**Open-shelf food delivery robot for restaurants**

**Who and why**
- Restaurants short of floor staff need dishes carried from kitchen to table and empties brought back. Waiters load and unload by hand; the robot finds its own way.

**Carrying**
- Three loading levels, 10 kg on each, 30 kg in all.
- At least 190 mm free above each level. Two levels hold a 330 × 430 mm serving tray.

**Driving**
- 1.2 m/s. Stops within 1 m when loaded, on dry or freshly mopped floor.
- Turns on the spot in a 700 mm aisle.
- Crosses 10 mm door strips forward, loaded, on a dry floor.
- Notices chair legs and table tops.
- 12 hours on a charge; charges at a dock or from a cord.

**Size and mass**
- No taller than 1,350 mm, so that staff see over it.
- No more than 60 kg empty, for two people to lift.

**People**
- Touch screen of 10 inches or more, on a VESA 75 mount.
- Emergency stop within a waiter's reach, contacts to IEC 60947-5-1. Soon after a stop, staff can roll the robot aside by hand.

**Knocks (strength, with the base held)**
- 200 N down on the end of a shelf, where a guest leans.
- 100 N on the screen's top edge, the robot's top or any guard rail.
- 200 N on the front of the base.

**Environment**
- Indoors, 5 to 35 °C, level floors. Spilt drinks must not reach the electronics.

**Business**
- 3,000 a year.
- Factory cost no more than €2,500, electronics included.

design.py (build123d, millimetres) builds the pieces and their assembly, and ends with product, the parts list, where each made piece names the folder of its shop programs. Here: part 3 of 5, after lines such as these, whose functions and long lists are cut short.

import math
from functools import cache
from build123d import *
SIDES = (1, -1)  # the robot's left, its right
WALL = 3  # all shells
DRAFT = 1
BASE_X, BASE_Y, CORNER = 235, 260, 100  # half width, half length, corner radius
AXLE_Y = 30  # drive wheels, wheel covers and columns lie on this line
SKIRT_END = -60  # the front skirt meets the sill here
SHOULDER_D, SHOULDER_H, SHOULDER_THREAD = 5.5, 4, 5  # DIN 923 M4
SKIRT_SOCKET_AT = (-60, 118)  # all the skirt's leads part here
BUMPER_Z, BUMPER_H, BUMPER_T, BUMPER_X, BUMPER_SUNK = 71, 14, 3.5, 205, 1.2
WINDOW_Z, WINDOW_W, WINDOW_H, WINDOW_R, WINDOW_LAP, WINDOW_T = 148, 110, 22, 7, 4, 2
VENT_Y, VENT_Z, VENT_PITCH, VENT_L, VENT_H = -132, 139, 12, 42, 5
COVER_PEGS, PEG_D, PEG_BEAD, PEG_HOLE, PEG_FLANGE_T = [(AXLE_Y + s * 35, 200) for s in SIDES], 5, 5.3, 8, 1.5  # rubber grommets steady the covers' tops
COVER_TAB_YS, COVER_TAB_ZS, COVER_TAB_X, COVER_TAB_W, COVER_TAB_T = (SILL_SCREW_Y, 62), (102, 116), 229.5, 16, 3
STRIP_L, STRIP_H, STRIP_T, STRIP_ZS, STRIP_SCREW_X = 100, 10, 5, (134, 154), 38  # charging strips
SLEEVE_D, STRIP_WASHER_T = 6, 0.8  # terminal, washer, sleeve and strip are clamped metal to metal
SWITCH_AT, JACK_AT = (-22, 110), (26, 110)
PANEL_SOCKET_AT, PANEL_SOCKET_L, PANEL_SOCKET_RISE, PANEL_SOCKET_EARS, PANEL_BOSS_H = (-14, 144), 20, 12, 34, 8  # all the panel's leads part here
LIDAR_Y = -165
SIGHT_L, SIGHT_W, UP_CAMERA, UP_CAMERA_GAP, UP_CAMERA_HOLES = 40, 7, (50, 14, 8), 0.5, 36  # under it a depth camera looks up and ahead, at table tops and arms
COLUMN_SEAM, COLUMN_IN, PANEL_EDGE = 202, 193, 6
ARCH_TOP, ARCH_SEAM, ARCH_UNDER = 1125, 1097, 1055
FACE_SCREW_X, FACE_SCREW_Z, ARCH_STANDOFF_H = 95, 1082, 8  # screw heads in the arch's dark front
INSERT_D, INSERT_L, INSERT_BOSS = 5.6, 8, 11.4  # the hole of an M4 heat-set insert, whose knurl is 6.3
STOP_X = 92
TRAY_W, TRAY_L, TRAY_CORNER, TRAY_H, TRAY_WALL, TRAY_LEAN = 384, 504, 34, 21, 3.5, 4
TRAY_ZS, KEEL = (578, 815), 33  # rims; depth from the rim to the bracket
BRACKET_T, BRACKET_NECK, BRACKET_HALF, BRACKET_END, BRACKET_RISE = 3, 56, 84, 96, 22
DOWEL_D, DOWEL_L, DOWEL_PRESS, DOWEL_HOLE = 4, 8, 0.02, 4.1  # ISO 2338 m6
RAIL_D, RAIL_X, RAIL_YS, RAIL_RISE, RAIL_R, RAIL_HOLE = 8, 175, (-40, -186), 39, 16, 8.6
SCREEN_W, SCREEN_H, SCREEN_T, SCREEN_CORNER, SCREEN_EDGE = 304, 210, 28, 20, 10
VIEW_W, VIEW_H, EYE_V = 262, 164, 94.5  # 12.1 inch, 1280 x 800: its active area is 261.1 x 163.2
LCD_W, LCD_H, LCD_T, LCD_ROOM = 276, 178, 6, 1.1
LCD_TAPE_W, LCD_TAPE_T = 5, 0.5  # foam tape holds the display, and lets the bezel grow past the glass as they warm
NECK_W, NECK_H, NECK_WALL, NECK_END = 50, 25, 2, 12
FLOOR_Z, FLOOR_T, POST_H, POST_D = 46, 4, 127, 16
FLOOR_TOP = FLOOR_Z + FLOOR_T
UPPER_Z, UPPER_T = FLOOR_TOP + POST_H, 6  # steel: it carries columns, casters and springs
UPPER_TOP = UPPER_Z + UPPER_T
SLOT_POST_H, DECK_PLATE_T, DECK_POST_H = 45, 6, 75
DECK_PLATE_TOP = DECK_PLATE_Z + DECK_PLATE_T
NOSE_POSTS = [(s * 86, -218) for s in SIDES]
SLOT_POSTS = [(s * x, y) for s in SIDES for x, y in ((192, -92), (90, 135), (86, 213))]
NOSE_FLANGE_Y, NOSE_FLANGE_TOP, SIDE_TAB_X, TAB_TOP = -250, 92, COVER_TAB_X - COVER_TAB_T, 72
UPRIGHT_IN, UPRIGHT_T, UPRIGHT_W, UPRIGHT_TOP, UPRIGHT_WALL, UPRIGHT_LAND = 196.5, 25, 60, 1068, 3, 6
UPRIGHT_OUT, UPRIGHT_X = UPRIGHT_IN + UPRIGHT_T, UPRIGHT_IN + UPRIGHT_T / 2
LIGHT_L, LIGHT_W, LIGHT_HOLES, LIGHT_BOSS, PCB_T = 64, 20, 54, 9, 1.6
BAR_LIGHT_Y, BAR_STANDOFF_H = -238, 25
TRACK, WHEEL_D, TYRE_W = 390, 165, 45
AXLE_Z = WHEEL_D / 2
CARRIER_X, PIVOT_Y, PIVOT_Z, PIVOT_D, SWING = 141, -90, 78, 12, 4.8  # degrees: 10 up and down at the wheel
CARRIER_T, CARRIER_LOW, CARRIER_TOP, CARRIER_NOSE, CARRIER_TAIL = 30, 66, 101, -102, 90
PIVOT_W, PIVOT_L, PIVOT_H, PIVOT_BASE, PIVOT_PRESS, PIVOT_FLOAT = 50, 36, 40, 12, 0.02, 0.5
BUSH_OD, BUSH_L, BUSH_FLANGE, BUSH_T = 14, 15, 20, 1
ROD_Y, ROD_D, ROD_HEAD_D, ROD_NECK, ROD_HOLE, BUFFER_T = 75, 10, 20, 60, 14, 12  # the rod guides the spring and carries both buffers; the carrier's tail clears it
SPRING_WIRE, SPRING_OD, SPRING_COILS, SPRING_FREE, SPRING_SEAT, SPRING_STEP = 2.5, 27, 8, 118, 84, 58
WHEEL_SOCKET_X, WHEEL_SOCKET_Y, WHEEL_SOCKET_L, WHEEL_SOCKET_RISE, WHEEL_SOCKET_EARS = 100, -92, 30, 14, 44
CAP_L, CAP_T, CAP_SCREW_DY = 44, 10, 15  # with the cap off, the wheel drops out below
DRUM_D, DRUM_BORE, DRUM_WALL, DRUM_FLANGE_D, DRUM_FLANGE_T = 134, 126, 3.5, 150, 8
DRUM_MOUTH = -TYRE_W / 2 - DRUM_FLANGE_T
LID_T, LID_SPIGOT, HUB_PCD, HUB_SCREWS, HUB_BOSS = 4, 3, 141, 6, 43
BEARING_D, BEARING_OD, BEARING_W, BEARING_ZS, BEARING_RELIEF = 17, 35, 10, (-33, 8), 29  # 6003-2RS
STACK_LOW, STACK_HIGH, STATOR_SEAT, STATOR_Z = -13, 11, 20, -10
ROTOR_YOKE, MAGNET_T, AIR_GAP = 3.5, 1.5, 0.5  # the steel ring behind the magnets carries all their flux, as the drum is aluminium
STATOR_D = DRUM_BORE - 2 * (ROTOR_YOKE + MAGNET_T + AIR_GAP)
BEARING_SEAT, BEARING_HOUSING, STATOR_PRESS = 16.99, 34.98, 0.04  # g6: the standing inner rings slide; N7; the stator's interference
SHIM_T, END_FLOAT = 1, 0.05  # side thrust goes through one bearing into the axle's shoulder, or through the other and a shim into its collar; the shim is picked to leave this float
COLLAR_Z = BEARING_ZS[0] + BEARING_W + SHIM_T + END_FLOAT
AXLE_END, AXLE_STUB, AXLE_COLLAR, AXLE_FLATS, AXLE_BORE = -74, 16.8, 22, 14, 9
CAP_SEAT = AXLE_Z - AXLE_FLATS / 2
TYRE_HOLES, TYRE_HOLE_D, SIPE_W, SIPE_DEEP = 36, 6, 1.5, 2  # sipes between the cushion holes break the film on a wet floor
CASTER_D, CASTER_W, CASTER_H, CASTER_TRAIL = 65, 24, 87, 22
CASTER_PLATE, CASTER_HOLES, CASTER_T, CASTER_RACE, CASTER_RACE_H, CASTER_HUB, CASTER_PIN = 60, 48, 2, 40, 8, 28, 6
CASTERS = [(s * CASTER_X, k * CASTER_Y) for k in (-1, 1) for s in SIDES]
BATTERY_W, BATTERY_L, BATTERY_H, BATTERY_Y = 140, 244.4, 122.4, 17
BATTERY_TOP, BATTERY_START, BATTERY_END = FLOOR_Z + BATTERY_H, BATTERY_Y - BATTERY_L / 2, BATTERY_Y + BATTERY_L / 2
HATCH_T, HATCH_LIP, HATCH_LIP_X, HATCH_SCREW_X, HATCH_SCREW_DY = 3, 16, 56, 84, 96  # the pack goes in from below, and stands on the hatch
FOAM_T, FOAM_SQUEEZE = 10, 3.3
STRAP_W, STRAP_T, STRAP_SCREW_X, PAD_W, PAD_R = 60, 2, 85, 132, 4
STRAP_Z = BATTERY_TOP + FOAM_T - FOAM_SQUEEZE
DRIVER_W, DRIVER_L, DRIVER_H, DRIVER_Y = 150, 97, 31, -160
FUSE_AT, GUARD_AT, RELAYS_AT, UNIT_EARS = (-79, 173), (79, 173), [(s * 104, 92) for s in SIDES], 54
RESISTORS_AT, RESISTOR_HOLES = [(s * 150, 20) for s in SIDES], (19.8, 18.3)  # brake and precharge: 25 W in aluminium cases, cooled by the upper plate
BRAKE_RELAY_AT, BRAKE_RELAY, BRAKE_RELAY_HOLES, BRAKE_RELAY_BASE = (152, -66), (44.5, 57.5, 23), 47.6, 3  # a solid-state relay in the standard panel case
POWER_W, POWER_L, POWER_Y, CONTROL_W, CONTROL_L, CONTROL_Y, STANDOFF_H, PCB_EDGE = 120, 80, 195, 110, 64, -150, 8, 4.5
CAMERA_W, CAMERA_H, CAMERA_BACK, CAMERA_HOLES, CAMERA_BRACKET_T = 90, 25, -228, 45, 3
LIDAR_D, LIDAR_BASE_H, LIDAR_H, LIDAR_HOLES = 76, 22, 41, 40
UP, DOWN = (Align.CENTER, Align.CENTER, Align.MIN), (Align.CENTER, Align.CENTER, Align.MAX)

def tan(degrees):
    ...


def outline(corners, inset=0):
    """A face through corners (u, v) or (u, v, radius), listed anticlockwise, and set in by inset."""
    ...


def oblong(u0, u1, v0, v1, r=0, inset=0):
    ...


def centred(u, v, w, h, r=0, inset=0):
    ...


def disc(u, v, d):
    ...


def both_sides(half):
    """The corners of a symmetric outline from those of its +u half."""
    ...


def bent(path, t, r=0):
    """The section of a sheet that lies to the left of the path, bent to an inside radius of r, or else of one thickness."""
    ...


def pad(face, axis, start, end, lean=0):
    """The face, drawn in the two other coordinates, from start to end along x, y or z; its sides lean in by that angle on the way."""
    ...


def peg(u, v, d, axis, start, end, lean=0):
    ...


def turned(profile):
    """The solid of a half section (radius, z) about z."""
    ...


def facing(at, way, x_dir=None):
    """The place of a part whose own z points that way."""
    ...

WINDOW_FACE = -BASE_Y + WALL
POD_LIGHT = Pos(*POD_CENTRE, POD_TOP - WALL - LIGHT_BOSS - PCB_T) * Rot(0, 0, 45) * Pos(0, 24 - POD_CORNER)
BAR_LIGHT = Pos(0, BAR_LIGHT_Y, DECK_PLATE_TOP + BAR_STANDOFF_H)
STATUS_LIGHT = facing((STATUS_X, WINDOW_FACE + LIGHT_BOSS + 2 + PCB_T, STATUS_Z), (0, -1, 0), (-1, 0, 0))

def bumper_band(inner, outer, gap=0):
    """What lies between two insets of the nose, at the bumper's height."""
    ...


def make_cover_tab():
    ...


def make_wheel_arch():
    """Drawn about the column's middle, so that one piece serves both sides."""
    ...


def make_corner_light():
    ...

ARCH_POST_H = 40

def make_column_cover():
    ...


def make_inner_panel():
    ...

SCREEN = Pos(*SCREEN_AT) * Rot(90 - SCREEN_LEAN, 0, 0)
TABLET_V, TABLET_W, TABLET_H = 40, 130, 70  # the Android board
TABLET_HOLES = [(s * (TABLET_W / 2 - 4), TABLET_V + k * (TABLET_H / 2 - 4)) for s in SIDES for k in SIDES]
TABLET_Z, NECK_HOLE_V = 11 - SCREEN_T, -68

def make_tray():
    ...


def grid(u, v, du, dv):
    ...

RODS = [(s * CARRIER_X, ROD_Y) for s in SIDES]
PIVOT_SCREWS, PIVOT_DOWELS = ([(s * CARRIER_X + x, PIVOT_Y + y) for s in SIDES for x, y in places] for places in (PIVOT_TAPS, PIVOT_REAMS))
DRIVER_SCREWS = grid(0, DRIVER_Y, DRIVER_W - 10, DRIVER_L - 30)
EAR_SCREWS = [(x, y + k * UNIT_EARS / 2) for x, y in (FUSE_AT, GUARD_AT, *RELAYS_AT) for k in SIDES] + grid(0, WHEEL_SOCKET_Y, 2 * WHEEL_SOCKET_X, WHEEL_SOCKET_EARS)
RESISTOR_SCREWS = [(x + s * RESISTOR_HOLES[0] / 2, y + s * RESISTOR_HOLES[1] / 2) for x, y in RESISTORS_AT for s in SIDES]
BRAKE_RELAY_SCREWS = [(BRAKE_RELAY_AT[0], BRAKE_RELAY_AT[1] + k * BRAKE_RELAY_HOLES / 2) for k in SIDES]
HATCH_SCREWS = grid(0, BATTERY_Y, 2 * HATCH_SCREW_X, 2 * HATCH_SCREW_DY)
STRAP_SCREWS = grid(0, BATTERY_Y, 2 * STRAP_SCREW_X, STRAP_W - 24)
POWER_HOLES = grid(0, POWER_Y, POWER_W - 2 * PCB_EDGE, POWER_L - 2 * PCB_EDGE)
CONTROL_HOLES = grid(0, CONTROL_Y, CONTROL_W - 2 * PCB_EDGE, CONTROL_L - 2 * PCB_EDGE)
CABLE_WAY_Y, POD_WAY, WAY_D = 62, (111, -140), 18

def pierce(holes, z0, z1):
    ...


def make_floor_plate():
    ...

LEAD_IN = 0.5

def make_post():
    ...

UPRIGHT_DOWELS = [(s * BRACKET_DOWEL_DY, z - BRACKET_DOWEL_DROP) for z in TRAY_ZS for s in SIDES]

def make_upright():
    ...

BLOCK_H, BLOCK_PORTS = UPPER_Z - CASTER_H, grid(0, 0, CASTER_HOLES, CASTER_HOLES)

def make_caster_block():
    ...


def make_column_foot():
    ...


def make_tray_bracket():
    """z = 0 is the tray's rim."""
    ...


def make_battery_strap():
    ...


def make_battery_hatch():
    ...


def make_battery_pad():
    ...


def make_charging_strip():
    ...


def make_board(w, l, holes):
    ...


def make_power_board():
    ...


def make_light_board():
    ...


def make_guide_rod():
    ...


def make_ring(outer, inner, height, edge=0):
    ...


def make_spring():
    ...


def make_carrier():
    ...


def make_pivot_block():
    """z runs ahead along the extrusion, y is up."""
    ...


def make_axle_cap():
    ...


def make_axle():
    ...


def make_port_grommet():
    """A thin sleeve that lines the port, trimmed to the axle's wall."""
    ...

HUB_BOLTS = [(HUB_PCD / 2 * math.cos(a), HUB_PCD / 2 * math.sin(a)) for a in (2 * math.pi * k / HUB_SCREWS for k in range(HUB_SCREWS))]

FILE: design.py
def drum_profile(stock=0):
    """Its half section; with stock, as cast."""
    s, lean, face = stock, tan(1.5) * bool(stock), TYRE_W / 2
    floor, b, seat, bore = face - DRUM_WALL, BEARING_ZS[1], BEARING_HOUSING / 2 - stock, DRUM_BORE / 2 - stock
    lead = 0 if stock else LEAD_IN
    flange = -TYRE_W / 2 + s
    return [(0, face), (DRUM_D / 2 + s - 1, face), (DRUM_D / 2 + s, face - 1), (DRUM_D / 2 + s + TYRE_W * lean * 0.7, flange), (DRUM_FLANGE_D / 2 + s, flange),
            (DRUM_FLANGE_D / 2 + s + 9 * lean, DRUM_MOUTH - s), (bore + lead, DRUM_MOUTH - s), *([(bore, DRUM_MOUTH + lead)] if lead else []),
            *([] if stock else [(bore, STACK_HIGH)]), (DRUM_BORE / 2 - 1.6, STACK_HIGH), (DRUM_BORE / 2 - 2, floor - 1.5), (DRUM_BORE / 2 - 3.5, floor),
            (HUB_BOSS / 2 + 2, floor), (HUB_BOSS / 2 + 0.5, floor - 1.5), (HUB_BOSS / 2, b), (seat + lead, b), *([(seat, b + lead)] if lead else []),
            (seat - 15 * lean, b + BEARING_W - s), (BEARING_RELIEF / 2 + 1 + s, b + BEARING_W - s), (BEARING_RELIEF / 2, floor), (0, floor)]


def make_hub_drum():
    with BuildPart() as drum:
        add(turned(drum_profile()))
        add(pierce({4: HUB_BOLTS}, DRUM_MOUTH, -TYRE_W / 2), mode=Mode.SUBTRACT)
    return drum.part


LID_BACK, LID_BOSS_TOP, LID_SPIGOT_D = DRUM_MOUTH - LID_T, BEARING_ZS[0] + BEARING_W, DRUM_BORE - 0.06


def lid_profile(stock=0):
    """Its half section; with stock, as cast."""
    s, lean, a = stock, tan(2) * bool(stock), BEARING_ZS[0]
    spigot, seat, lip, lead = LID_SPIGOT_D / 2 + s, BEARING_HOUSING / 2 - s, a - 3, 0 if stock else LEAD_IN
    top = DRUM_MOUTH + LID_SPIGOT
    return [(AXLE_STUB / 2 + 1.1, lip), (HUB_BOSS / 2, lip), (HUB_BOSS / 2 + 1.5, LID_BACK), (DRUM_FLANGE_D / 2 + s + 4 * lean - lead, LID_BACK),
            *([(DRUM_FLANGE_D / 2, LID_BACK + lead)] if lead else []), (DRUM_FLANGE_D / 2 + s, DRUM_MOUTH + s),
            (spigot + 3 * lean, DRUM_MOUTH + s), *([(spigot, top - lead)] if lead else []), (spigot - lead, top), (DRUM_BORE / 2 - 3, top), (DRUM_BORE / 2 - 3.5, DRUM_MOUTH - 1),
            (HUB_BOSS / 2 + 1.5, DRUM_MOUTH - 1), (HUB_BOSS / 2 + 0.4, DRUM_MOUTH), (HUB_BOSS / 2, LID_BOSS_TOP), (seat + lead, LID_BOSS_TOP), *([(seat, LID_BOSS_TOP - lead)] if lead else []),
            (seat - 10 * lean, a + s), (BEARING_RELIEF / 2 + 1 + s, a + s), (BEARING_RELIEF / 2, a - 0.5), (AXLE_STUB / 2 + 1.2, a - 0.5)]


def make_hub_cover():
    with BuildPart() as cover:
        add(turned(lid_profile()))
        add(pierce({4.5: HUB_BOLTS}, LID_BACK, DRUM_MOUTH), mode=Mode.SUBTRACT)
    return cover.part


def make_tyre():
    with BuildPart() as tyre:
        Cylinder(WHEEL_D / 2, TYRE_W)
        fillet(tyre.edges().filter_by(GeomType.CIRCLE), 4)
        Hole(DRUM_D / 2)
        with PolarLocations((WHEEL_D + DRUM_D) / 4 - 0.5, TYRE_HOLES):  # cushion holes
            Hole(TYRE_HOLE_D / 2)
        with PolarLocations(WHEEL_D / 2, TYRE_HOLES, 180 / TYRE_HOLES):
            Box(2 * SIPE_DEEP, SIPE_W, TYRE_W, mode=Mode.SUBTRACT)
    return tyre.part

# ---------------------------------------------------------------- Bought parts, to their catalogue sizes

def shank(d, length, tip):
    return [(0, -length), (d / 2 - tip, -length), (d / 2, tip - length)]


@cache
def make_screw(standard, d, length):
    """ISO7380 button, ISO4762 cap, ISO10642 countersunk, ISO7045 pan head, or TAPPING."""
    head = {"ISO7380": [(d / 2, 0), (d * 0.875 + (d < 6) * 0.3, 0), (d * 0.875 + (d < 6) * 0.3, d * 0.1), (d * 0.7, d * 0.36), (d * 0.38, d * 0.55), (0, d * 0.55)],
            "ISO4762": [(d / 2, 0), (d * 0.75 + 0.5, 0), (d * 0.75 + 0.5, d - 0.5), (d * 0.75, d), (0, d)],
            "ISO10642": [(d / 2, -d * 0.62), (d * 1.12, 0), (0, 0)]}.get(standard, [(d / 2, 0), (d * 0.94, 0), (d * 0.94, d * 0.4), (d * 0.6, d * 0.8), (0, d * 0.8)])
    with BuildPart() as screw:
        add(turned(([(0, -length), (0.3, -length), (d / 2, 0.8 * d - length)] if standard == "TAPPING" else shank(d, length, d / 10)) + head))
        with BuildSketch(Plane.XY.offset(head[-1][1])):
            if standard in ("TAPPING", "ISO7045"):
                Rectangle(d, d / 5)
                Rectangle(d / 5, d)
            else:
                RegularPolygon(d * (5 / 12 if standard == "ISO4762" else 0.31), 6, major_radius=False)
        extrude(amount=-0.4 * d, mode=Mode.SUBTRACT)
    return screw.part


def make_hexagon(flats, height, d, deep=None, stud=0, collar=0):
    """A nut or a standoff on z = 0: tapped through or so deep, with a stud below or a locking collar above."""
    with BuildPart() as part:
        with BuildSketch():
            RegularPolygon(flats / 2, 6, major_radius=False)
        extrude(amount=height)
        if stud:
            Cylinder(d / 2, stud, align=DOWN)
        if collar:
            add(peg(0, 0, flats - 0.5, "z", height, height + collar, 20))
        add(peg(0, 0, d, "z", height + collar, height - (deep or height)), mode=Mode.SUBTRACT)
        if deep and not stud:
            add(peg(0, 0, d, "z", 0, deep), mode=Mode.SUBTRACT)
    return part.part


def make_bush():
    with BuildPart() as bush:
        r, low = BUSH_OD / 2 + 0.04, BUSH_T - BUSH_L
        add(turned([(PIVOT_D / 2 + 0.04, low), (r - 0.3, low), (r, low + 0.8), (r, 0), (BUSH_FLANGE / 2, 0), (BUSH_FLANGE / 2, BUSH_T), (PIVOT_D / 2 + 0.04, BUSH_T)]))
    return bush.part


def make_pin(d, length):
    with BuildPart() as pin:
        Cylinder(d / 2, length, align=UP)
        chamfer(pin.edges().filter_by(GeomType.CIRCLE), d / 10)
    return pin.part


def make_shoulder_screw():
    top = SHOULDER_H + 2.4
    with BuildPart() as screw:
        add(turned(shank(4, SHOULDER_THREAD, 0.4) + [(2, 0), (SHOULDER_D / 2, 0), (SHOULDER_D / 2, SHOULDER_H), (4.25, SHOULDER_H), (4.25, top - 0.4), (3.85, top), (0, top)]))
        with Locations((0, 0, top)):
            Box(10, 1.2, 1.2, align=DOWN, mode=Mode.SUBTRACT)
    return screw.part


PALM_D, PALM_T, LUG_END, LUG_D, LUG_BARREL = 8, 1.6, 14, 4.2, 7


def make_ring_terminal():
    with BuildPart() as lug:
        add(pad(outline([(-PALM_D / 2, -PALM_D / 2, 3.9), (LUG_END - LUG_BARREL + 1, -PALM_D / 2, 2), (LUG_END - LUG_BARREL + 1, PALM_D / 2, 2), (-PALM_D / 2, PALM_D / 2, 3.9)]), "z", 0, PALM_T))
        add(peg(0, LUG_D / 2 + 0.1, LUG_D, "x", LUG_END - LUG_BARREL, LUG_END))
        add([peg(0, 0, 4.3, "z", 0, PALM_T), peg(0, LUG_D / 2 + 0.1, 2.6, "x", LUG_END - LUG_BARREL + 1, LUG_END)], mode=Mode.SUBTRACT)
    return lug.part


PLUG_DEEP = 6
WHEEL_PLUG, SKIRT_PLUG, SCREEN_PLUG, PANEL_PLUG = (18, 14, 30), (20, 9, 14), (22, 8, 6), (16, 11, 16)  # width and height of the nose, length of the grip
SKIRT_SOCKET_L, SCREEN_SOCKET_L = 14, 9


def plug_nose(w, h, inset=0):
    """Two corners are cut off, so that it goes in one way only."""
    return outline(both_sides([(w / 2, -h / 2), (w / 2, h / 2 - 3), (w / 2 - 3, h / 2)]), inset)


def make_plug(w, h, length):
    with BuildPart() as plug:
        add(pad(centred(0, 0, w + 2, h + 2, 2), "z", 0, length))
        add(pad(plug_nose(w, h, -0.02), "z", 0.5 - PLUG_DEEP, 0))
    return plug.part


def make_socket(plug, length):
    """z = 0 is its mouth."""
    w, h, _ = plug
    with BuildPart() as socket:
        add(pad(centred(0, 0, w + 4, h + 4, 2), "z", -length, 0))
        add(pad(plug_nose(w, h), "z", -PLUG_DEEP, 0), mode=Mode.SUBTRACT)
    return socket.part


def make_eared_socket(plug, length, rise, ears, hole):
    middle, low = -length / 2, -rise
    with BuildPart() as socket:
        add(make_socket(plug, length))
        add(pad(centred(0, middle, 14, length), "y", low, -plug[1] / 2 - 1))
        add(pad(centred(0, middle, 14, ears + 10, 4), "y", low, low + 2))
        add([peg(0, middle + k * ears / 2, hole, "y", low, low + 2) for k in SIDES], mode=Mode.SUBTRACT)
    return socket.part


def make_screen_socket():
    with BuildPart() as socket:
        add(pad(centred(0, 0, 38, 22, 3) - centred(0, 0, SCREEN_PLUG[0] + 2, SCREEN_PLUG[1] + 2), "z", -WALL - 2, -WALL))
        add(make_socket(SCREEN_PLUG, SCREEN_SOCKET_L))
    return socket.part


def make_collar(way, low, top):
    with BuildPart() as collar:
        add(pad(way(-5), "z", top, top + 6))
        add(pad(way(0.1), "z", low, top))
        add(pad(way(2), "z", low, top + 6), mode=Mode.SUBTRACT)
    return collar.part


STATOR_SLOTS, MAGNETS, SLOT_R, WINDING_LEAD_R = 27, 30, 47.5, 41
SLOT_INNER, SLOT_OUTER, SLOT_MOUTH = 3.6, 7.2, 2  # widths: they leave teeth of 5.6, and each slot is open to the air gap


def stator_slots():
    slot = outline([(SLOT_R - 8, -SLOT_INNER / 2), (SLOT_R + 8, -SLOT_OUTER / 2), (SLOT_R + 8, SLOT_OUTER / 2), (SLOT_R - 8, SLOT_INNER / 2)])
    return [Rot(0, 0, 360 * k / STATOR_SLOTS) * slot for k in range(STATOR_SLOTS)]


def make_stator():
    with BuildPart() as stator:
        r = STATOR_SEAT / 2
        add(turned([(r, STATOR_Z + 0.4), (r + 0.4, STATOR_Z), (34, STATOR_Z), (34, STACK_LOW), (STATOR_D / 2, STACK_LOW), (STATOR_D / 2, STACK_HIGH), (34, STACK_HIGH), (34, STATOR_Z + 5), (17, STATOR_Z + 5), (16, 5), (r, 5)]))
        add([pad(slot, "z", STACK_LOW, STACK_HIGH) for slot in stator_slots()], mode=Mode.SUBTRACT)
        with BuildSketch(Plane.XY.offset(STACK_LOW)):
            with PolarLocations(STATOR_D / 2, STATOR_SLOTS):
                Rectangle(STATOR_D - 2 * SLOT_R, SLOT_MOUTH)
        extrude(amount=STACK_HIGH - STACK_LOW, mode=Mode.SUBTRACT)
    return stator.part


def make_winding():
    with BuildPart() as winding:
        add([pad(slot, "z", STACK_LOW, STACK_HIGH) for slot in stator_slots()])
        for z, s in ((STACK_HIGH, 1), (STACK_LOW, -1)):  # end turns
            add(turned([(SLOT_R - 9, z), (SLOT_R + 9, z), (SLOT_R + 6, z + 5 * s), (SLOT_R - 6, z + 5 * s)]))
    return winding.part


def make_magnet_ring():
    with BuildPart() as ring:
        with BuildSketch(Plane.XY.offset(STACK_LOW)):
            Circle(DRUM_BORE / 2 - 0.03)
            Circle(STATOR_D / 2 + AIR_GAP, mode=Mode.SUBTRACT)
            with PolarLocations(STATOR_D / 2 + AIR_GAP, MAGNETS):  # gaps between the magnets
                Rectangle(2 * MAGNET_T, 1.2, mode=Mode.SUBTRACT)
        extrude(amount=STACK_HIGH - STACK_LOW)
    return ring.part


ENCODER_T, ENCODER_GAP, READER_R = 2, 1.2, 23


def make_encoder_reader():
    with BuildPart() as reader:
        add(pad(centred(READER_R, 0, 14, 22, 2), "z", STATOR_Z, STATOR_Z - 7))
        add(pad(centred(READER_R - 2, 0, 6, 8), "z", STATOR_Z - 7, LID_BOSS_TOP + ENCODER_T + ENCODER_GAP))
    return reader.part


CASTER_AXLE = Location((0, CASTER_TRAIL, CASTER_D / 2 - CASTER_H), (0, 90, 0))
CASTER_CROWN = -CASTER_T - CASTER_RACE_H


def make_caster_plate():
    with BuildPart() as plate:
        with BuildSketch():
            RectangleRounded(CASTER_PLATE, CASTER_PLATE, 5)
            with Locations(*BLOCK_PORTS):
                Circle(3.2, mode=Mode.SUBTRACT)
        extrude(amount=-CASTER_T)
        add(peg(0, 0, 0.72 * CASTER_RACE, "z", -CASTER_T, CASTER_CROWN + 4.2, -45))  # upper ball race
        add(peg(0, 0, CASTER_PIN + 2, "z", -CASTER_T, CASTER_CROWN - CASTER_T - 0.2))  # king pin, riveted under the fork
        add(peg(0, 0, 12, "z", CASTER_CROWN - CASTER_T - 0.2, CASTER_CROWN - CASTER_T - 2, 45))
    return plate.part


def make_caster_fork():
    half = CASTER_HUB / 2
    with BuildPart() as fork:
        add(pad(bent([(-half, -CASTER_H), (-half, CASTER_CROWN - CASTER_T), (half, CASTER_CROWN - CASTER_T), (half, -CASTER_H)], CASTER_T), "y", -40, 40))
        with BuildSketch(Plane.YZ):
            add([disc(CASTER_TRAIL, CASTER_D / 2 - CASTER_H, 16), centred(0, CASTER_CROWN - 4, CASTER_RACE, 8)])
            make_hull()
        extrude(amount=CASTER_D, both=True, mode=Mode.INTERSECT)
        add(peg(0, 0, CASTER_RACE, "z", CASTER_CROWN, CASTER_CROWN + 4, 20))  # lower ball race
        add(peg(0, 0, CASTER_PIN + 2.2, "z", 0, CASTER_CROWN - CASTER_T), mode=Mode.SUBTRACT)
        with Locations(CASTER_AXLE):
            Cylinder(CASTER_PIN / 2, CASTER_HUB + 2 * CASTER_T)
        for s in SIDES:  # axle rivet
            add(peg(CASTER_TRAIL, CASTER_D / 2 - CASTER_H, 11, "x", s * (half + CASTER_T), s * (half + CASTER_T + 2), 30))
    return fork.part


def make_caster_wheel():
    with BuildPart() as wheel:
        with Locations(CASTER_AXLE):
            Cylinder(CASTER_D / 2, CASTER_W)
        fillet(wheel.edges().filter_by(GeomType.CIRCLE), 4)
        for s in SIDES:
            add(peg(CASTER_TRAIL, CASTER_D / 2 - CASTER_H, 0.72 * CASTER_D, "x", s * CASTER_W / 2, s * CASTER_W / 4, 10), mode=Mode.SUBTRACT)
        with Locations(CASTER_AXLE):
            Cylinder(9, CASTER_HUB - 0.4)
            Cylinder(CASTER_PIN / 2 + 0.05, CASTER_HUB, mode=Mode.SUBTRACT)
    return wheel.part


BATTERY_PLUG_Z, BATTERY_PLUGS = 140, {"plus": -45, "can": -15, "charge": 15, "minus": 45}


def make_battery():
    with BuildPart() as battery:
        add(pad(centred(0, BATTERY_Y, BATTERY_W, BATTERY_L, 5), "z", FLOOR_Z, BATTERY_TOP))
        chamfer(battery.edges().filter_by(Plane.XY), 2)
        add([pad(centred(x, BATTERY_PLUG_Z, 16, 10, 2), "y", BATTERY_END, BATTERY_END + 10) for x in BATTERY_PLUGS.values()])
    return battery.part


SOCKET_PITCH, SOCKET_Z, SOCKET_DEEP, DRIVER_SOCKETS, COMPUTER_SOCKETS = 16, 16, 5, 7, 8


def make_case(w, l, h, holes, sockets, fins):
    """A cased unit on a base plate with a flange at each side, and a row of keyed sockets at its rear."""
    with BuildPart() as case:
        add(pad(centred(0, 0, w, l, 3), "z", 0, 2))
        add(pad(centred(0, 0, w - 22, l, 3), "z", 2, h))
        with Locations((0, 0, h)):
            with GridLocations((w - 30) / fins, 0, fins, 1):
                Box(5, l, 10, align=DOWN, mode=Mode.SUBTRACT)
        with Locations((0, l / 2, SOCKET_Z)):
            with GridLocations(SOCKET_PITCH, 0, sockets, 1):
                Box(13, 2 * SOCKET_DEEP, 8, mode=Mode.SUBTRACT)
        add(pierce({4.5: holes}, 0, 2), mode=Mode.SUBTRACT)
    return case.part


def make_eared(w, l, h, studs):
    """A fuse holder, charge guard or relay with two screw ears, and a row of studs on top."""
    with BuildPart() as unit:
        add(pad(centred(0, 0, 14, UNIT_EARS + 10, 4), "z", 0, 2))
        add(pad(centred(0, 0, w, l, 3), "z", 0, h))
        add(pierce({5: [(0, y) for y in studs.values()]}, h, h + 8))
        add(pierce({4.5: [(0, k * UNIT_EARS / 2) for k in SIDES]}, 0, 2), mode=Mode.SUBTRACT)
    return unit.part


FUSE_H, GUARD_H, RELAY_H = 24, 18, 42
FUSE_STUDS, RELAY_STUDS = {"drives": -13, "battery": 0, "controls": 13}, {"rest": -13, "common": 0, "make": 13}
GUARD_STUDS = {"battery": -15, "minus": -5, "socket": 5, "strips": 15}
RESISTOR_L, RESISTOR_W, RESISTOR_LUGS, RESISTOR_FOOT_T = 27, 14, 49, 2


def make_resistor():
    with BuildPart() as resistor:
        add(pad(oblong(-RESISTOR_W / 2, RESISTOR_W / 2, 0, RESISTOR_W, 2), "y", -RESISTOR_L / 2, RESISTOR_L / 2))
        add(peg(0, RESISTOR_W / 2, 2, "y", -RESISTOR_LUGS / 2, RESISTOR_LUGS / 2))
        for x, y in [(s * RESISTOR_HOLES[0] / 2, s * RESISTOR_HOLES[1] / 2) for s in SIDES]:
            add(pad(centred(0.7 * x, y, RESISTOR_W, 8.6, 2), "z", 0, RESISTOR_FOOT_T))
            add(peg(x, y, 3.2, "z", 0, RESISTOR_FOOT_T), mode=Mode.SUBTRACT)
    return resistor.part


BRAKE_RELAY_POLES = {"resistor": (14, 21.5), "minus": (-14, 21.5), "input plus": (-14, -21.5), "input minus": (14, -21.5)}


def make_brake_relay():
    w, l, h = BRAKE_RELAY
    with BuildPart() as relay:
        add(pad(centred(0, 0, w, l, 2), "z", 0, h))
        for k in SIDES:  # a recess at each end, for its screw
            add(pad(centred(0, k * l / 2, 10, l - BRAKE_RELAY_HOLES + 10, 4), "z", BRAKE_RELAY_BASE, h), mode=Mode.SUBTRACT)
            add(peg(0, k * BRAKE_RELAY_HOLES / 2, 4.5, "z", 0, BRAKE_RELAY_BASE), mode=Mode.SUBTRACT)
        add(pierce({8: BRAKE_RELAY_POLES.values()}, h, h + 4))
    return relay.part


def make_lidar_base():
    with BuildPart() as base:
        Cylinder(LIDAR_D / 2, LIDAR_BASE_H, align=UP)
        chamfer(base.edges().group_by(Axis.Z)[-1], 1.5)
        Cylinder(10, LIDAR_BASE_H + 10, align=UP)
        add(pierce({3: grid(0, 0, LIDAR_HOLES, LIDAR_HOLES)}, 0, 8), mode=Mode.SUBTRACT)
    return base.part


def make_lidar_head():
    with BuildPart() as head:
        add(peg(0, 0, LIDAR_D - 4, "z", LIDAR_BASE_H + 0.3, LIDAR_H))
        fillet(head.edges().group_by(Axis.Z)[-1], 4)
        add(peg(0, 0, 20.1, "z", LIDAR_BASE_H, LIDAR_BASE_H + 10.2), mode=Mode.SUBTRACT)
        add([peg(s * 11, LIDAR_H - 9, 9, "y", -LIDAR_D, -27) for s in SIDES], mode=Mode.SUBTRACT)  # laser and receiver
    return head.part


def make_depth_camera():
    front = CAMERA_BACK - CAMERA_H
    with BuildPart() as camera:
        add(pad(centred(0, WINDOW_Z, CAMERA_W, CAMERA_H, 10), "y", CAMERA_BACK, front))
        add([peg(x, WINDOW_Z, 9, "y", front, front + 1.5) for x in (-28, 0, 28)], mode=Mode.SUBTRACT)
        add([peg(s * CAMERA_HOLES / 2, WINDOW_Z, 3, "y", CAMERA_BACK, CAMERA_BACK - 6) for s in SIDES], mode=Mode.SUBTRACT)
    return camera.part


def make_upward_camera():
    """z = 0 is its face."""
    w, l, h = UP_CAMERA
    with BuildPart() as camera:
        add(pad(centred(0, 0, w, l, 2), "z", -h, 0))
        add([peg(s * 12, 0, 4, "z", -1, 0) for s in SIDES], mode=Mode.SUBTRACT)  # lamp and lens
        add([peg(s * UP_CAMERA_HOLES / 2, 0, 3, "z", -h, 5 - h) for s in SIDES], mode=Mode.SUBTRACT)
    return camera.part


def make_speaker():
    with BuildPart() as speaker:
        add(turned([(0, -3), (6, -4), (22, -1), (22, 0), (25, 0), (25, -3), (14, -8), (11, -8), (11, -14), (0, -14)]))
    return speaker.part


def make_bumper():
    with BuildPart() as bumper:
        add(bumper_band(BUMPER_SUNK, BUMPER_SUNK - BUMPER_T, 0.3))
    return bumper.part


def make_display():
    with BuildPart() as display:
        add(pad(centred(0, 0, VIEW_W, VIEW_H, 1), "z", -WALL, 0))
        add(pad(centred(0, 0, LCD_W, LCD_H, 2), "z", -WALL - LCD_T, -WALL))
    return display.part


def make_display_tape():
    with BuildPart() as tape:
        with BuildSketch(Plane.XY.offset(-WALL)):
            RectangleRounded(LCD_W, LCD_H, 2)
            Rectangle(LCD_W - 2 * LCD_TAPE_W, LCD_H - 2 * LCD_TAPE_W, mode=Mode.SUBTRACT)
        extrude(amount=-LCD_TAPE_T)
    return tape.part


def make_face_camera():
    with BuildPart() as camera:
        add(pad(centred(0, 0, 30, 9, 1), "z", -WALL - 4, -WALL))
        add(peg(0, 0, 6, "z", -WALL, -0.4))
    return camera.part


def make_android_board():
    with BuildPart() as board:
        add(make_board(TABLET_W, TABLET_H, [(x, y - TABLET_V) for x, y in TABLET_HOLES]))
        add(pad(centred(0, 4, 50, 40, 2), "z", PCB_T, PCB_T + 5))  # shielded processor
        add([pad(centred(x, 5 - TABLET_H / 2, 14, 10), "z", PCB_T, PCB_T + 5) for x in (-40, -20, 0, 20, 40)])
    return board.part


def make_flat(w, l, h):
    with BuildPart() as flat:
        add(pad(centred(0, 0, w, l, 2), "z", 0, h))
    return flat.part


def make_tray_plug():
    with BuildPart() as plug:
        r = RAIL_HOLE / 2 - 0.05
        add(turned([(0, 0.8), (r + 1, 0.8), (r + 1.6, 0), (r, 0), (r, -TRAY_WALL), (r + 0.45, -TRAY_WALL - 0.1), (r - 0.45, -6), (0, -6)]))
    return plug.part


def make_cable_bush(d, bore, length, grip=0.1):
    with BuildPart() as bush:
        add(turned([(bore / 2, -length), (d / 2, -length), (d / 2 + grip, 1.5 - length), (d / 2 + grip, 0), (d / 2 + 1, 0), (d / 2 + 1, 1), (bore / 2, 1)]))
    return bush.part


def make_cover_grommet():
    r, bore = PEG_HOLE / 2, 2.4
    with BuildPart() as grommet:
        add(turned([(bore, -WALL - 2), (r - 0.3, -WALL - 2), (r + 1, -WALL - 0.5), (r + 1, -WALL), (r, -WALL), (r, 0), (r + 2, 0), (r + 2, PEG_FLANGE_T), (bore + 0.6, PEG_FLANGE_T), (bore, 0.5)]))
    return grommet.part


SADDLE_W, SADDLE_H = 24, 30


def make_wire_saddle():
    with BuildPart() as saddle:
        add(pad(centred(0, 0, SADDLE_W, 18, 2), "z", 0, 2))
        add(pad(oblong(-SADDLE_W / 2, SADDLE_W / 2, 0, SADDLE_H, 2), "y", -2.5, 2.5))
        add(pad(oblong(-SADDLE_W / 2, SADDLE_W / 2, 0.5, SADDLE_H, 3, 1.5), "y", -2.5, 2.5), mode=Mode.SUBTRACT)
        add(pad(centred(0, SADDLE_H, 1, 6), "y", -2.5, 2.5), mode=Mode.SUBTRACT)  # cables push in here
    return saddle.part


def make_tube_plug():  # its stem has three soft ribs that fold over in the tube; drawn smooth
    with BuildPart() as plug:
        add(pad(centred(0, 0, NECK_W, NECK_H, 2 * NECK_WALL), "z", 0, 3, 15))
        add(pad(centred(0, 0, NECK_W, NECK_H, 2 * NECK_WALL, NECK_WALL - 0.03), "z", -5, 0))
    return plug.part


def make_jack():
    with BuildPart() as jack:
        add(turned([(2.8, 2), (5, 2), (5, 0), (4, 0), (4, -8), (3.25, -8), (3.25, -13), (0, -13), (0, 0), (1, 0), (1, -7), (2.8, -7)]))
    return jack.part


ROUND_ROCKER_SWITCH_HOLE = 23  # hole in the panel
ROUND_ROCKER_SWITCH_BEZEL = 26  # bezel's diameter
ROUND_ROCKER_SWITCH_LIP = 2.2  # bezel's height above the panel
ROUND_ROCKER_SWITCH_PANEL_MIN = 0.8  # thinnest panel
ROUND_ROCKER_SWITCH_PANEL_MAX = 2.5  # thickest panel
ROUND_ROCKER_SWITCH_DEPTH = 17  # body behind the panel's front, without terminals
ROUND_ROCKER_SWITCH_BALL = 19.2  # rocker's diameter
ROUND_ROCKER_SWITCH_TIP = 10  # rocker's tilt to either side
ROUND_ROCKER_SWITCH_TABS = [(0, -3.5), (0, 3.5)]  # terminals' places
ROUND_ROCKER_SWITCH_TAB = 6.3  # terminals' width
ROUND_ROCKER_SWITCH_TAB_T = 0.8  # terminals' thickness
ROUND_ROCKER_SWITCH_TAB_L = 8  # terminals' length


def make_round_rocker_switch_body():
    r, down = ROUND_ROCKER_SWITCH_HOLE / 2 - 0.15, (Align.CENTER, Align.CENTER, Align.MAX)
    with BuildPart() as body:
        Cylinder(ROUND_ROCKER_SWITCH_BEZEL / 2, ROUND_ROCKER_SWITCH_LIP, align=(Align.CENTER, Align.CENTER, Align.MIN))
        fillet(body.edges().group_by(Axis.Z)[-1], ROUND_ROCKER_SWITCH_LIP / 2)
        Cylinder(r, ROUND_ROCKER_SWITCH_DEPTH, align=down)
        with BuildSketch(Plane.XZ):
            for s in (-1, 1):
                with BuildLine():
                    Polyline((s * (r - 1), -ROUND_ROCKER_SWITCH_PANEL_MIN), (s * (r + 0.15), -ROUND_ROCKER_SWITCH_PANEL_MIN), (s * (r + 0.9), -ROUND_ROCKER_SWITCH_PANEL_MAX - 0.4), (s * (r - 0.2), -ROUND_ROCKER_SWITCH_DEPTH + 1), (s * (r - 1), -ROUND_ROCKER_SWITCH_DEPTH + 1), close=True)
                make_face()
        extrude(amount=2.5, both=True)  # sprung wings: their slope grips the hole's back edge at any panel thickness
        Sphere(ROUND_ROCKER_SWITCH_BALL / 2 + 0.2, mode=Mode.SUBTRACT)  # the seat that the rocker tips in
        with Locations(*[(x, y, 0.5 - ROUND_ROCKER_SWITCH_DEPTH) for x, y in ROUND_ROCKER_SWITCH_TABS]):
            Box(ROUND_ROCKER_SWITCH_TAB, ROUND_ROCKER_SWITCH_TAB_T, ROUND_ROCKER_SWITCH_TAB_L + 0.5, align=down)
        with Locations(*[Location((x, y, 3 - ROUND_ROCKER_SWITCH_DEPTH - ROUND_ROCKER_SWITCH_TAB_L), (90, 0, 0)) for x, y in ROUND_ROCKER_SWITCH_TABS]):
            Cylinder(ROUND_ROCKER_SWITCH_TAB / 6, 2, mode=Mode.SUBTRACT)
    return body.part


def make_round_rocker_switch_rocker():
    r, up = ROUND_ROCKER_SWITCH_BALL / 2, ROUND_ROCKER_SWITCH_LIP - 0.2
    with BuildPart() as rocker:
        with Locations(Location((0, 0, 0), (ROUND_ROCKER_SWITCH_TIP, 0, 0))):
            Sphere(r)  # a ball cut to a rocker, so that it tips in its seat without a gap
            with Locations((0, 0, -r / 2)):
                Box(2 * r, 2 * r, r, align=(Align.CENTER, Align.CENTER, Align.MAX), mode=Mode.SUBTRACT)
            for side, align in ((1, Align.MIN), (-1, Align.MAX)):
                with Locations(Location((0, 0, up), (side * ROUND_ROCKER_SWITCH_TIP, 0, 0))):
                    Box(3 * r, 3 * r, 2 * r, align=(Align.CENTER, align, Align.MIN), mode=Mode.SUBTRACT)
            with Locations(Location((0, 0, up), (ROUND_ROCKER_SWITCH_TIP, 0, 0))):
                with Locations((0, r / 2, 0)):
                    Box(r / 12, r / 3, 0.4, mode=Mode.SUBTRACT)  # I
            with Locations(Location((0, 0, up), (-ROUND_ROCKER_SWITCH_TIP, 0, 0))):
                with Locations((0, -r / 2, 0)):
                    Torus(r / 6, r / 24, mode=Mode.SUBTRACT)  # O
    return rocker.part


EMERGENCY_STOP_D = 22  # threaded body in the hole
EMERGENCY_STOP_COLLAR = 29.5  # collar diameter
EMERGENCY_STOP_COLLAR_H = 11  # collar height
EMERGENCY_STOP_HEAD = 40  # mushroom head diameter
EMERGENCY_STOP_HEAD_H = 19  # head height
EMERGENCY_STOP_RISE = 39  # head's top above the panel, without a key
EMERGENCY_STOP_TRAVEL = 5  # travel to the latch
EMERGENCY_STOP_KEY_D = 0  # lock barrel in the head, 0 for twist release
EMERGENCY_STOP_PANEL = 2  # panel thickness that it is drawn for
EMERGENCY_STOP_MAX_PANEL = 5  # thickest panel
EMERGENCY_STOP_NUT = 29  # fixing ring diameter
EMERGENCY_STOP_NUT_H = 6  # fixing ring height
EMERGENCY_STOP_DEEP = 47  # depth behind the panel's front, without solder tabs
EMERGENCY_STOP_BLOCK_W = 10  # width of one contact block
EMERGENCY_STOP_BLOCK_L = 38  # length of the contact blocks
EMERGENCY_STOP_BLOCKS = 2  # contact blocks side by side
EMERGENCY_STOP_SCREW = 5.5  # head of a terminal screw, turned from behind (0: solder tabs)
EMERGENCY_STOP_TERM_W = 0  # solder tab's width (0: screw terminals)
EMERGENCY_STOP_TERM_T = 0  # solder tab's thickness
EMERGENCY_STOP_TERM_L = 0  # solder tab's length


def make_emergency_stop_body():
    with BuildPart() as body:
        Cylinder(EMERGENCY_STOP_COLLAR / 2, EMERGENCY_STOP_COLLAR_H, align=(Align.CENTER, Align.CENTER, Align.MIN))
        fillet(body.edges().group_by(Axis.Z)[-1], 1.2)
        Cylinder(EMERGENCY_STOP_D / 2, EMERGENCY_STOP_MAX_PANEL + EMERGENCY_STOP_NUT_H + 2, rotation=(180, 0, 0), align=(Align.CENTER, Align.CENTER, Align.MIN))
        with Locations((0, 0, EMERGENCY_STOP_COLLAR_H)):
            Cylinder(0.41 * EMERGENCY_STOP_D + 0.15, 2 * EMERGENCY_STOP_TRAVEL + 2, mode=Mode.SUBTRACT)  # the head's stem slides here
    return body.part


def make_emergency_stop_head():
    with BuildPart() as head:
        with Locations((0, 0, EMERGENCY_STOP_RISE - EMERGENCY_STOP_HEAD_H / 2)):
            Cylinder(EMERGENCY_STOP_HEAD / 2, EMERGENCY_STOP_HEAD_H)
        fillet(head.edges().group_by(Axis.Z)[-1], 0.5 * EMERGENCY_STOP_HEAD_H)
        fillet(head.edges().group_by(Axis.Z)[0], 1.5)
        with Locations((0, 0, EMERGENCY_STOP_COLLAR_H - 0.8)):
            Cylinder(0.41 * EMERGENCY_STOP_D, EMERGENCY_STOP_RISE - EMERGENCY_STOP_COLLAR_H - 2, align=(Align.CENTER, Align.CENTER, Align.MIN))
        if EMERGENCY_STOP_KEY_D:
            with Locations((0, 0, EMERGENCY_STOP_RISE - 1)):
                Cylinder(EMERGENCY_STOP_KEY_D / 2, 5, align=(Align.CENTER, Align.CENTER, Align.MIN))
            with Locations((0, 0, EMERGENCY_STOP_RISE + 4)):
                Box(2, 0.55 * EMERGENCY_STOP_KEY_D, 6, mode=Mode.SUBTRACT)  # keyway
        else:
            with BuildSketch(Plane.XY.offset(EMERGENCY_STOP_RISE)):  # arrows that show the way to turn
                for a in (0, 120, 240):
                    SlotArc(CenterArc((0, 0), 0.19 * EMERGENCY_STOP_HEAD, a, 60), 0.035 * EMERGENCY_STOP_HEAD)
                    with Locations(Location((0.19 * EMERGENCY_STOP_HEAD * math.cos(math.radians(a)), 0.19 * EMERGENCY_STOP_HEAD * math.sin(math.radians(a)), 0), (0, 0, a + 30))):
                        RegularPolygon(0.07 * EMERGENCY_STOP_HEAD, 3)
            extrude(amount=-0.7, mode=Mode.SUBTRACT)
    return head.part


def make_emergency_stop_nut():
    with BuildPart() as nut:
        with Locations((0, 0, -EMERGENCY_STOP_PANEL - EMERGENCY_STOP_NUT_H / 2)):
            Cylinder(EMERGENCY_STOP_NUT / 2, EMERGENCY_STOP_NUT_H)
            with PolarLocations(EMERGENCY_STOP_NUT / 2, 12):
                Cylinder(0.05 * EMERGENCY_STOP_NUT, EMERGENCY_STOP_NUT_H, mode=Mode.SUBTRACT)
            Cylinder(EMERGENCY_STOP_D / 2, EMERGENCY_STOP_NUT_H, mode=Mode.SUBTRACT)
    return nut.part


def make_emergency_stop_contacts():
    top = -EMERGENCY_STOP_MAX_PANEL - EMERGENCY_STOP_NUT_H - 2
    with BuildPart() as contacts:
        with Locations((0, 0, top - 3)):
            Box(EMERGENCY_STOP_COLLAR, EMERGENCY_STOP_COLLAR, 6)  # coupling on the body's end
        fillet(contacts.edges().filter_by(Axis.Z), 2)
        with Locations((0, 0, (top - 6 - EMERGENCY_STOP_DEEP) / 2)):
            with GridLocations(EMERGENCY_STOP_BLOCK_W, 0, EMERGENCY_STOP_BLOCKS, 1):
                Box(EMERGENCY_STOP_BLOCK_W - 0.3, EMERGENCY_STOP_BLOCK_L, EMERGENCY_STOP_DEEP + top - 6)
        if EMERGENCY_STOP_SCREW:
            with GridLocations(EMERGENCY_STOP_BLOCK_W, EMERGENCY_STOP_BLOCK_L, EMERGENCY_STOP_BLOCKS, 2):
                with Locations((0, 0, 8 - EMERGENCY_STOP_DEEP)):
                    Box(4.5, 12, 4.5, mode=Mode.SUBTRACT)  # the wire goes in at the block's end
            with GridLocations(EMERGENCY_STOP_BLOCK_W, EMERGENCY_STOP_BLOCK_L - 10, EMERGENCY_STOP_BLOCKS, 2):
                with Locations((0, 0, -EMERGENCY_STOP_DEEP)):
                    Cylinder(EMERGENCY_STOP_SCREW / 2 + 0.5, 6, mode=Mode.SUBTRACT)
                with Locations((0, 0, 2.2 - EMERGENCY_STOP_DEEP)):
                    Cylinder(EMERGENCY_STOP_SCREW / 2, 2.4)  # terminal screw, sunk
                with Locations((0, 0, 1 - EMERGENCY_STOP_DEEP)):
                    Box(EMERGENCY_STOP_SCREW, 1, 1.6, mode=Mode.SUBTRACT)
        else:
            with Locations((0, 0, -EMERGENCY_STOP_DEEP - EMERGENCY_STOP_TERM_L / 2)):
                with GridLocations(EMERGENCY_STOP_BLOCK_W, EMERGENCY_STOP_BLOCK_L - 1.6 * EMERGENCY_STOP_TERM_W, EMERGENCY_STOP_BLOCKS, 2):
                    Box(EMERGENCY_STOP_TERM_W, EMERGENCY_STOP_TERM_T, EMERGENCY_STOP_TERM_L)
    return contacts.part


def make_insert():  # its knurl, which melts into the boss, is left off
    with BuildPart() as insert:
        add(turned([(2, 0), (INSERT_D / 2, 0), (INSERT_D / 2, -INSERT_L), (2, -INSERT_L)]))
    return insert.part


# ---------------------------------------------------------------- Assembly

X, Y, Z = (1, 0, 0), (0, 1, 0), (0, 0, 1)
INWARD, AHEAD, BELOW = (-1, 0, 0), (0, -1, 0), (0, 0, -1)
COLUMNS = [Pos(0, AXLE_Y) * Rot(0, 0, turn) for turn in (0, 180)]  # left, right
HUBS = [c * facing((TRACK / 2, 0, AXLE_Z), X, Y) for c in COLUMNS]
CARRIERS = [Pos(s * CARRIER_X, 0) for s in SIDES]
CASTER_TOPS = [Pos(x, y, CASTER_H) for x, y in CASTERS]
BRACKETS = [c * Pos(0, 0, z) for c in COLUMNS for z in TRAY_ZS]
LIGHTS = [POD_LIGHT, Pos(-POD_LIGHT.position.X, POD_LIGHT.position.Y, POD_LIGHT.position.Z) * Rot(0, 0, -45), STATUS_LIGHT, BAR_LIGHT]
SPEAKER_X = BASE_X - (SKIRT_END - VENT_Y) * tan(DRAFT) - WALL / math.cos(math.radians(DRAFT))
SPEAKERS = [facing((s * SPEAKER_X, VENT_Y, VENT_Z), (s, -tan(DRAFT), 0)) for s in SIDES]
LIDAR, STOP = Pos(0, LIDAR_Y, UPPER_TOP), Pos(STOP_X, AXLE_Y, ARCH_TOP)
SWITCH, JACK = (facing((x, BASE_Y + WALL, z), Y, X) for x, z in (SWITCH_AT, JACK_AT))
POWER, CONTROL = Pos(0, POWER_Y, FLOOR_TOP + STANDOFF_H), Pos(0, CONTROL_Y, DECK_PLATE_TOP + STANDOFF_H) * Rot(0, 0, 180)
WHEEL_SOCKETS = [facing((s * WHEEL_SOCKET_X, WHEEL_SOCKET_Y + WHEEL_SOCKET_L / 2, FLOOR_TOP + WHEEL_SOCKET_RISE), Y, INWARD) for s in SIDES]
SKIRT_SOCKET = facing((SKIRT_SOCKET_AT[0], WINDOW_FACE + SKIRT_SOCKET_L, SKIRT_SOCKET_AT[1]), Y, INWARD)
SCREEN_SOCKET = SCREEN * facing((0, NECK_HOLE_V, -SCREEN_T), BELOW, X)
TERMINALS = [facing((STRIP_SCREW_X, BASE_Y - STRIP_WASHER_T, z), AHEAD, INWARD) for z in STRIP_ZS]
PANEL_SOCKET = facing((PANEL_SOCKET_AT[0] - PANEL_SOCKET_L / 2, BASE_Y - PANEL_BOSS_H - PANEL_SOCKET_RISE, PANEL_SOCKET_AT[1]), INWARD, BELOW)
ANTENNA = facing((COLUMN_IN + WALL, AXLE_Y - 50, 480), X, Z)  # in the left column, ahead of the upright
COVER_TABS = [facing((s * SIDE_TAB_X, y, 0), (s, 0, 0), (0, s, 0)) for s in SIDES for y in COVER_TAB_YS]
WASHER_T, SEAL_WASHER_T = 1.6, 1
MOTOR_LEAD_D, TWIN, LEAD_BEND, COLUMN_SADDLE_ZS = 6.2, 3.2, 3.1, (470, 700, 905)  # TWIN: a thin sheathed lead of two to four cores; leads bend at 3.1 diameters


def on(places, z, way=Z):
    return [facing((x, y, z), way) for x, y in places]


def on_columns(places, x, way=X):
    return [c * facing((x, y, z), way) for c in COLUMNS for y, z in places]


if __name__ == "__main__":
    m3x6, m3x8, m3x12 = (make_screw("ISO7045", 3, n) for n in (6, 8, 12))
    m4x6, m4x8, m4x10, m4x12 = (make_screw("ISO7380", 4, n) for n in (6, 8, 10, 12))

    m5x35, m6x16, m6x20, sunk = make_screw("ISO7380", 5, 35), make_screw("ISO7380", 6, 16), make_screw("ISO4762", 6, 20), make_screw("ISO10642", 6, 20)
    m3_button, m6x12 = make_screw("ISO7380", 3, 6), make_screw("ISO7380", 6, 12)
    small, middle, large = make_screw("TAPPING", 2.9, 9.5), make_screw("TAPPING", 3.5, 13), make_screw("TAPPING", 4.2, 13)
    post, rod, spring, bush, block = make_post(), make_guide_rod(), make_spring(), make_bush(), make_caster_block()
    buffer, saddle, cover_grommet = make_ring(ROD_HEAD_D, ROD_D - 0.4, BUFFER_T), make_wire_saddle(), make_cover_grommet()
    pivot_block, pivot_pin, dowel, shim = make_pivot_block(), make_pin(PIVOT_D, PIVOT_W), make_pin(DOWEL_D, DOWEL_L), make_ring(AXLE_COLLAR, BEARING_D + 0.1, SHIM_T)
    drive_relay, resistor, cover_tab = make_eared(32, 38, RELAY_H, RELAY_STUDS), make_resistor(), make_cover_tab()
    wheel_socket, wheel_plug = make_eared_socket(WHEEL_PLUG, WHEEL_SOCKET_L, WHEEL_SOCKET_RISE, WHEEL_SOCKET_EARS, 4.5), make_plug(*WHEEL_PLUG)
    shoulder_screw, sleeve, strip_washer, terminal = make_shoulder_screw(), make_ring(SLEEVE_D, 4.2, WALL), make_ring(9, 4.3, STRIP_WASHER_T), make_ring_terminal()
    strip_seats = [facing((s * STRIP_SCREW_X, BASE_Y, z), AHEAD) for s in SIDES for z in STRIP_ZS]
    carrier, cap, axle, drum, lid, tyre = make_carrier(), make_axle_cap(), make_axle(), make_hub_drum(), make_hub_cover(), make_tyre()
    stator, winding, magnets, reader = make_stator(), make_winding(), make_magnet_ring(), make_encoder_reader()
    inner_ring, outer_ring, code_ring = make_ring(22.8, BEARING_D, BEARING_W, 0.3), make_ring(BEARING_OD, 23.3, BEARING_W, 0.3), make_ring(HUB_BOSS + 4, BEARING_OD + 1, ENCODER_T)
    caster_plate, caster_fork, caster_wheel = make_caster_plate(), make_caster_fork(), make_caster_wheel()
    upright, foot, bracket, tray, plug = make_upright(), make_column_foot(), make_tray_bracket(), make_tray(), make_tray_plug()
    wheel_arch, cover, panel, guide = make_wheel_arch(), make_column_cover(), make_inner_panel(), make_corner_light()
    light_board, speaker, strip, insert = make_light_board(), make_speaker(), make_charging_strip(), make_insert()
    slot_post, deck_post = make_hexagon(10, SLOT_POST_H, 6, 16, 18), make_hexagon(10, DECK_POST_H, 6, 16)
    standoff, light_standoff, arch_standoff = make_hexagon(5.5, STANDOFF_H, 3, 6, 4), make_hexagon(5.5, BAR_STANDOFF_H, 3, 8, 6), make_hexagon(7, ARCH_STANDOFF_H, 4, 6, 6)
    arch_post = make_hexagon(7, ARCH_POST_H, 4, 10, 6)
    lock_nut, rail_nut = make_hexagon(8, 4.7, 5, collar=1.5), make_hexagon(13, 6.8, RAIL_D)
    deck_washer, rail_washer = make_ring(11, 6.7, SEAL_WASHER_T), make_ring(16, 8.4, WASHER_T)
    port_grommet, end_bush, way_bush = make_port_grommet(), make_cable_bush(AXLE_BORE, 6.3, 6), make_cable_bush(WAY_D, 13, UPPER_T, 0.3)
    rail_feet = [(RAIL_X, y) for y in RAIL_YS]
    rail_seats = on(rail_feet, TRAY_ZS[1] - TRAY_H + TRAY_WALL) + on(rail_feet, TRAY_ZS[1] - TRAY_H, BELOW)
    assembly = Compound(children=[
        Pos() * make_floor_plate(),  # Floor plate-1
        *[p * post for p in on(NOSE_POSTS + SLOT_POSTS, FLOOR_TOP)],  # Post
        *[p * m6x16 for p in on(NOSE_POSTS + SLOT_POSTS + RODS + PIVOT_SCREWS, FLOOR_Z, BELOW)],  # Floor screw
        *[p * rod for p in on(RODS, FLOOR_TOP)],  # Guide rod
        *[p * buffer for p in on(RODS, FLOOR_TOP) + on(RODS, FLOOR_TOP + ROD_NECK - BUFFER_T)],  # Buffer
        *[p * spring for p in on(RODS, SPRING_SEAT)],  # Spring
        *[p * facing((0, PIVOT_Y, FLOOR_TOP), AHEAD, X) * pivot_block for p in CARRIERS],  # Pivot block
        *[p * dowel for p in on(PIVOT_DOWELS, FLOOR_Z) + on_columns(UPRIGHT_DOWELS, UPRIGHT_IN - BRACKET_T - 1)],  # Dowel
        *[p * facing((-PIVOT_W / 2, PIVOT_Y, PIVOT_Z), X) * pivot_pin for p in CARRIERS],  # Pivot pin
        *[p * carrier for p in CARRIERS],  # Carrier
        *[p * facing((s * CARRIER_T / 2, PIVOT_Y, PIVOT_Z), (s, 0, 0)) * bush for p in CARRIERS for s in SIDES],  # Bush
        *[p * Pos(0, AXLE_Y, CAP_SEAT - CAP_T) * cap for p in CARRIERS],  # Axle cap
        *[p * q * m6x20 for p in CARRIERS for q in on([(0, AXLE_Y + s * CAP_SCREW_DY) for s in SIDES], CAP_SEAT - CAP_T, BELOW)],  # Cap screw
        *[p * axle for p in HUBS],  # Axle
        *[p * Pos(0, 0, COLLAR_Z - SHIM_T) * shim for p in HUBS],  # Axle shim
        *[p * facing((0, 0, AXLE_END), BELOW) * end_bush for p in HUBS],  # Axle grommet
        *[p * port_grommet for p in HUBS],  # Port grommet
        *[p * stator for p in HUBS],  # Stator
        *[p * winding for p in HUBS],  # Winding
        *[p * magnets for p in HUBS],  # Magnet ring
        *[p * reader for p in HUBS],  # Encoder reader
        *[p * Pos(0, 0, LID_BOSS_TOP) * code_ring for p in HUBS],  # Encoder ring
        *[p * Pos(0, 0, z) * inner_ring for p in HUBS for z in BEARING_ZS],  # Bearing inner ring
        *[p * Pos(0, 0, z) * outer_ring for p in HUBS for z in BEARING_ZS],  # Bearing outer ring
        *[p * drum for p in HUBS],  # Hub drum
        *[p * lid for p in HUBS],  # Hub cover
        *[p * q * m4x10 for p in HUBS for q in on(HUB_BOLTS, LID_BACK, BELOW)],  # Hub screw
        *[p * tyre for p in HUBS],  # Tyre
        Pos(0, BATTERY_Y, STRAP_Z - FOAM_T) * make_battery_pad(),  # Battery pad-1
        Pos() * make_battery(),  # Battery-1
        Pos() * make_battery_strap(),  # Battery strap-1
        *[p * m4x6 for p in on(STRAP_SCREWS, FLOOR_TOP + STRAP_T)],  # Strap screw
        Pos() * make_battery_hatch(),  # Battery hatch-1
        *[p * m4x8 for p in on(HATCH_SCREWS, FLOOR_Z - HATCH_T, BELOW)],  # Hatch screw
        Pos(0, DRIVER_Y, FLOOR_TOP) * Rot(0, 0, 180) * make_case(DRIVER_W, DRIVER_L, DRIVER_H, [(x, y - DRIVER_Y) for x, y in DRIVER_SCREWS], DRIVER_SOCKETS, 12),  # Servo driver-1
        Pos(*FUSE_AT, FLOOR_TOP) * make_eared(22, 40, FUSE_H, FUSE_STUDS),  # Fuse holder-1
        *[Pos(*place, FLOOR_TOP) * drive_relay for place in RELAYS_AT],  # Drive relay
        Pos(*GUARD_AT, FLOOR_TOP) * make_eared(22, 40, GUARD_H, GUARD_STUDS),  # Charge guard-1
        *[p * wheel_socket for p in WHEEL_SOCKETS],  # Wheel socket
        *[p * wheel_plug for p in WHEEL_SOCKETS],  # Wheel plug
        *[p * m4x6 for p in on(DRIVER_SCREWS + EAR_SCREWS, FLOOR_TOP + 2)],  # Unit screw
        Pos(*RESISTORS_AT[0], UPPER_TOP) * resistor,  # Brake resistor-1
        Pos(*RESISTORS_AT[1], UPPER_TOP) * resistor,  # Precharge resistor-1
        *[p * m3_button for p in on(RESISTOR_SCREWS, UPPER_TOP + RESISTOR_FOOT_T)],  # Resistor screw
        Pos(*BRAKE_RELAY_AT, UPPER_TOP) * make_brake_relay(),  # Brake relay-1
        *[p * m4x8 for p in on(BRAKE_RELAY_SCREWS, UPPER_TOP + BRAKE_RELAY_BASE)],  # Relay screw
        *[facing((UPRIGHT_X, AXLE_Y + UPRIGHT_W / 2, z), Y, X) * saddle for z in COLUMN_SADDLE_ZS],  # Wire saddle
        *[p * standoff for p in on(POWER_HOLES, FLOOR_TOP) + on(CONTROL_HOLES, DECK_PLATE_TOP)],  # Board standoff
        POWER * make_power_board(),  # Power board-1
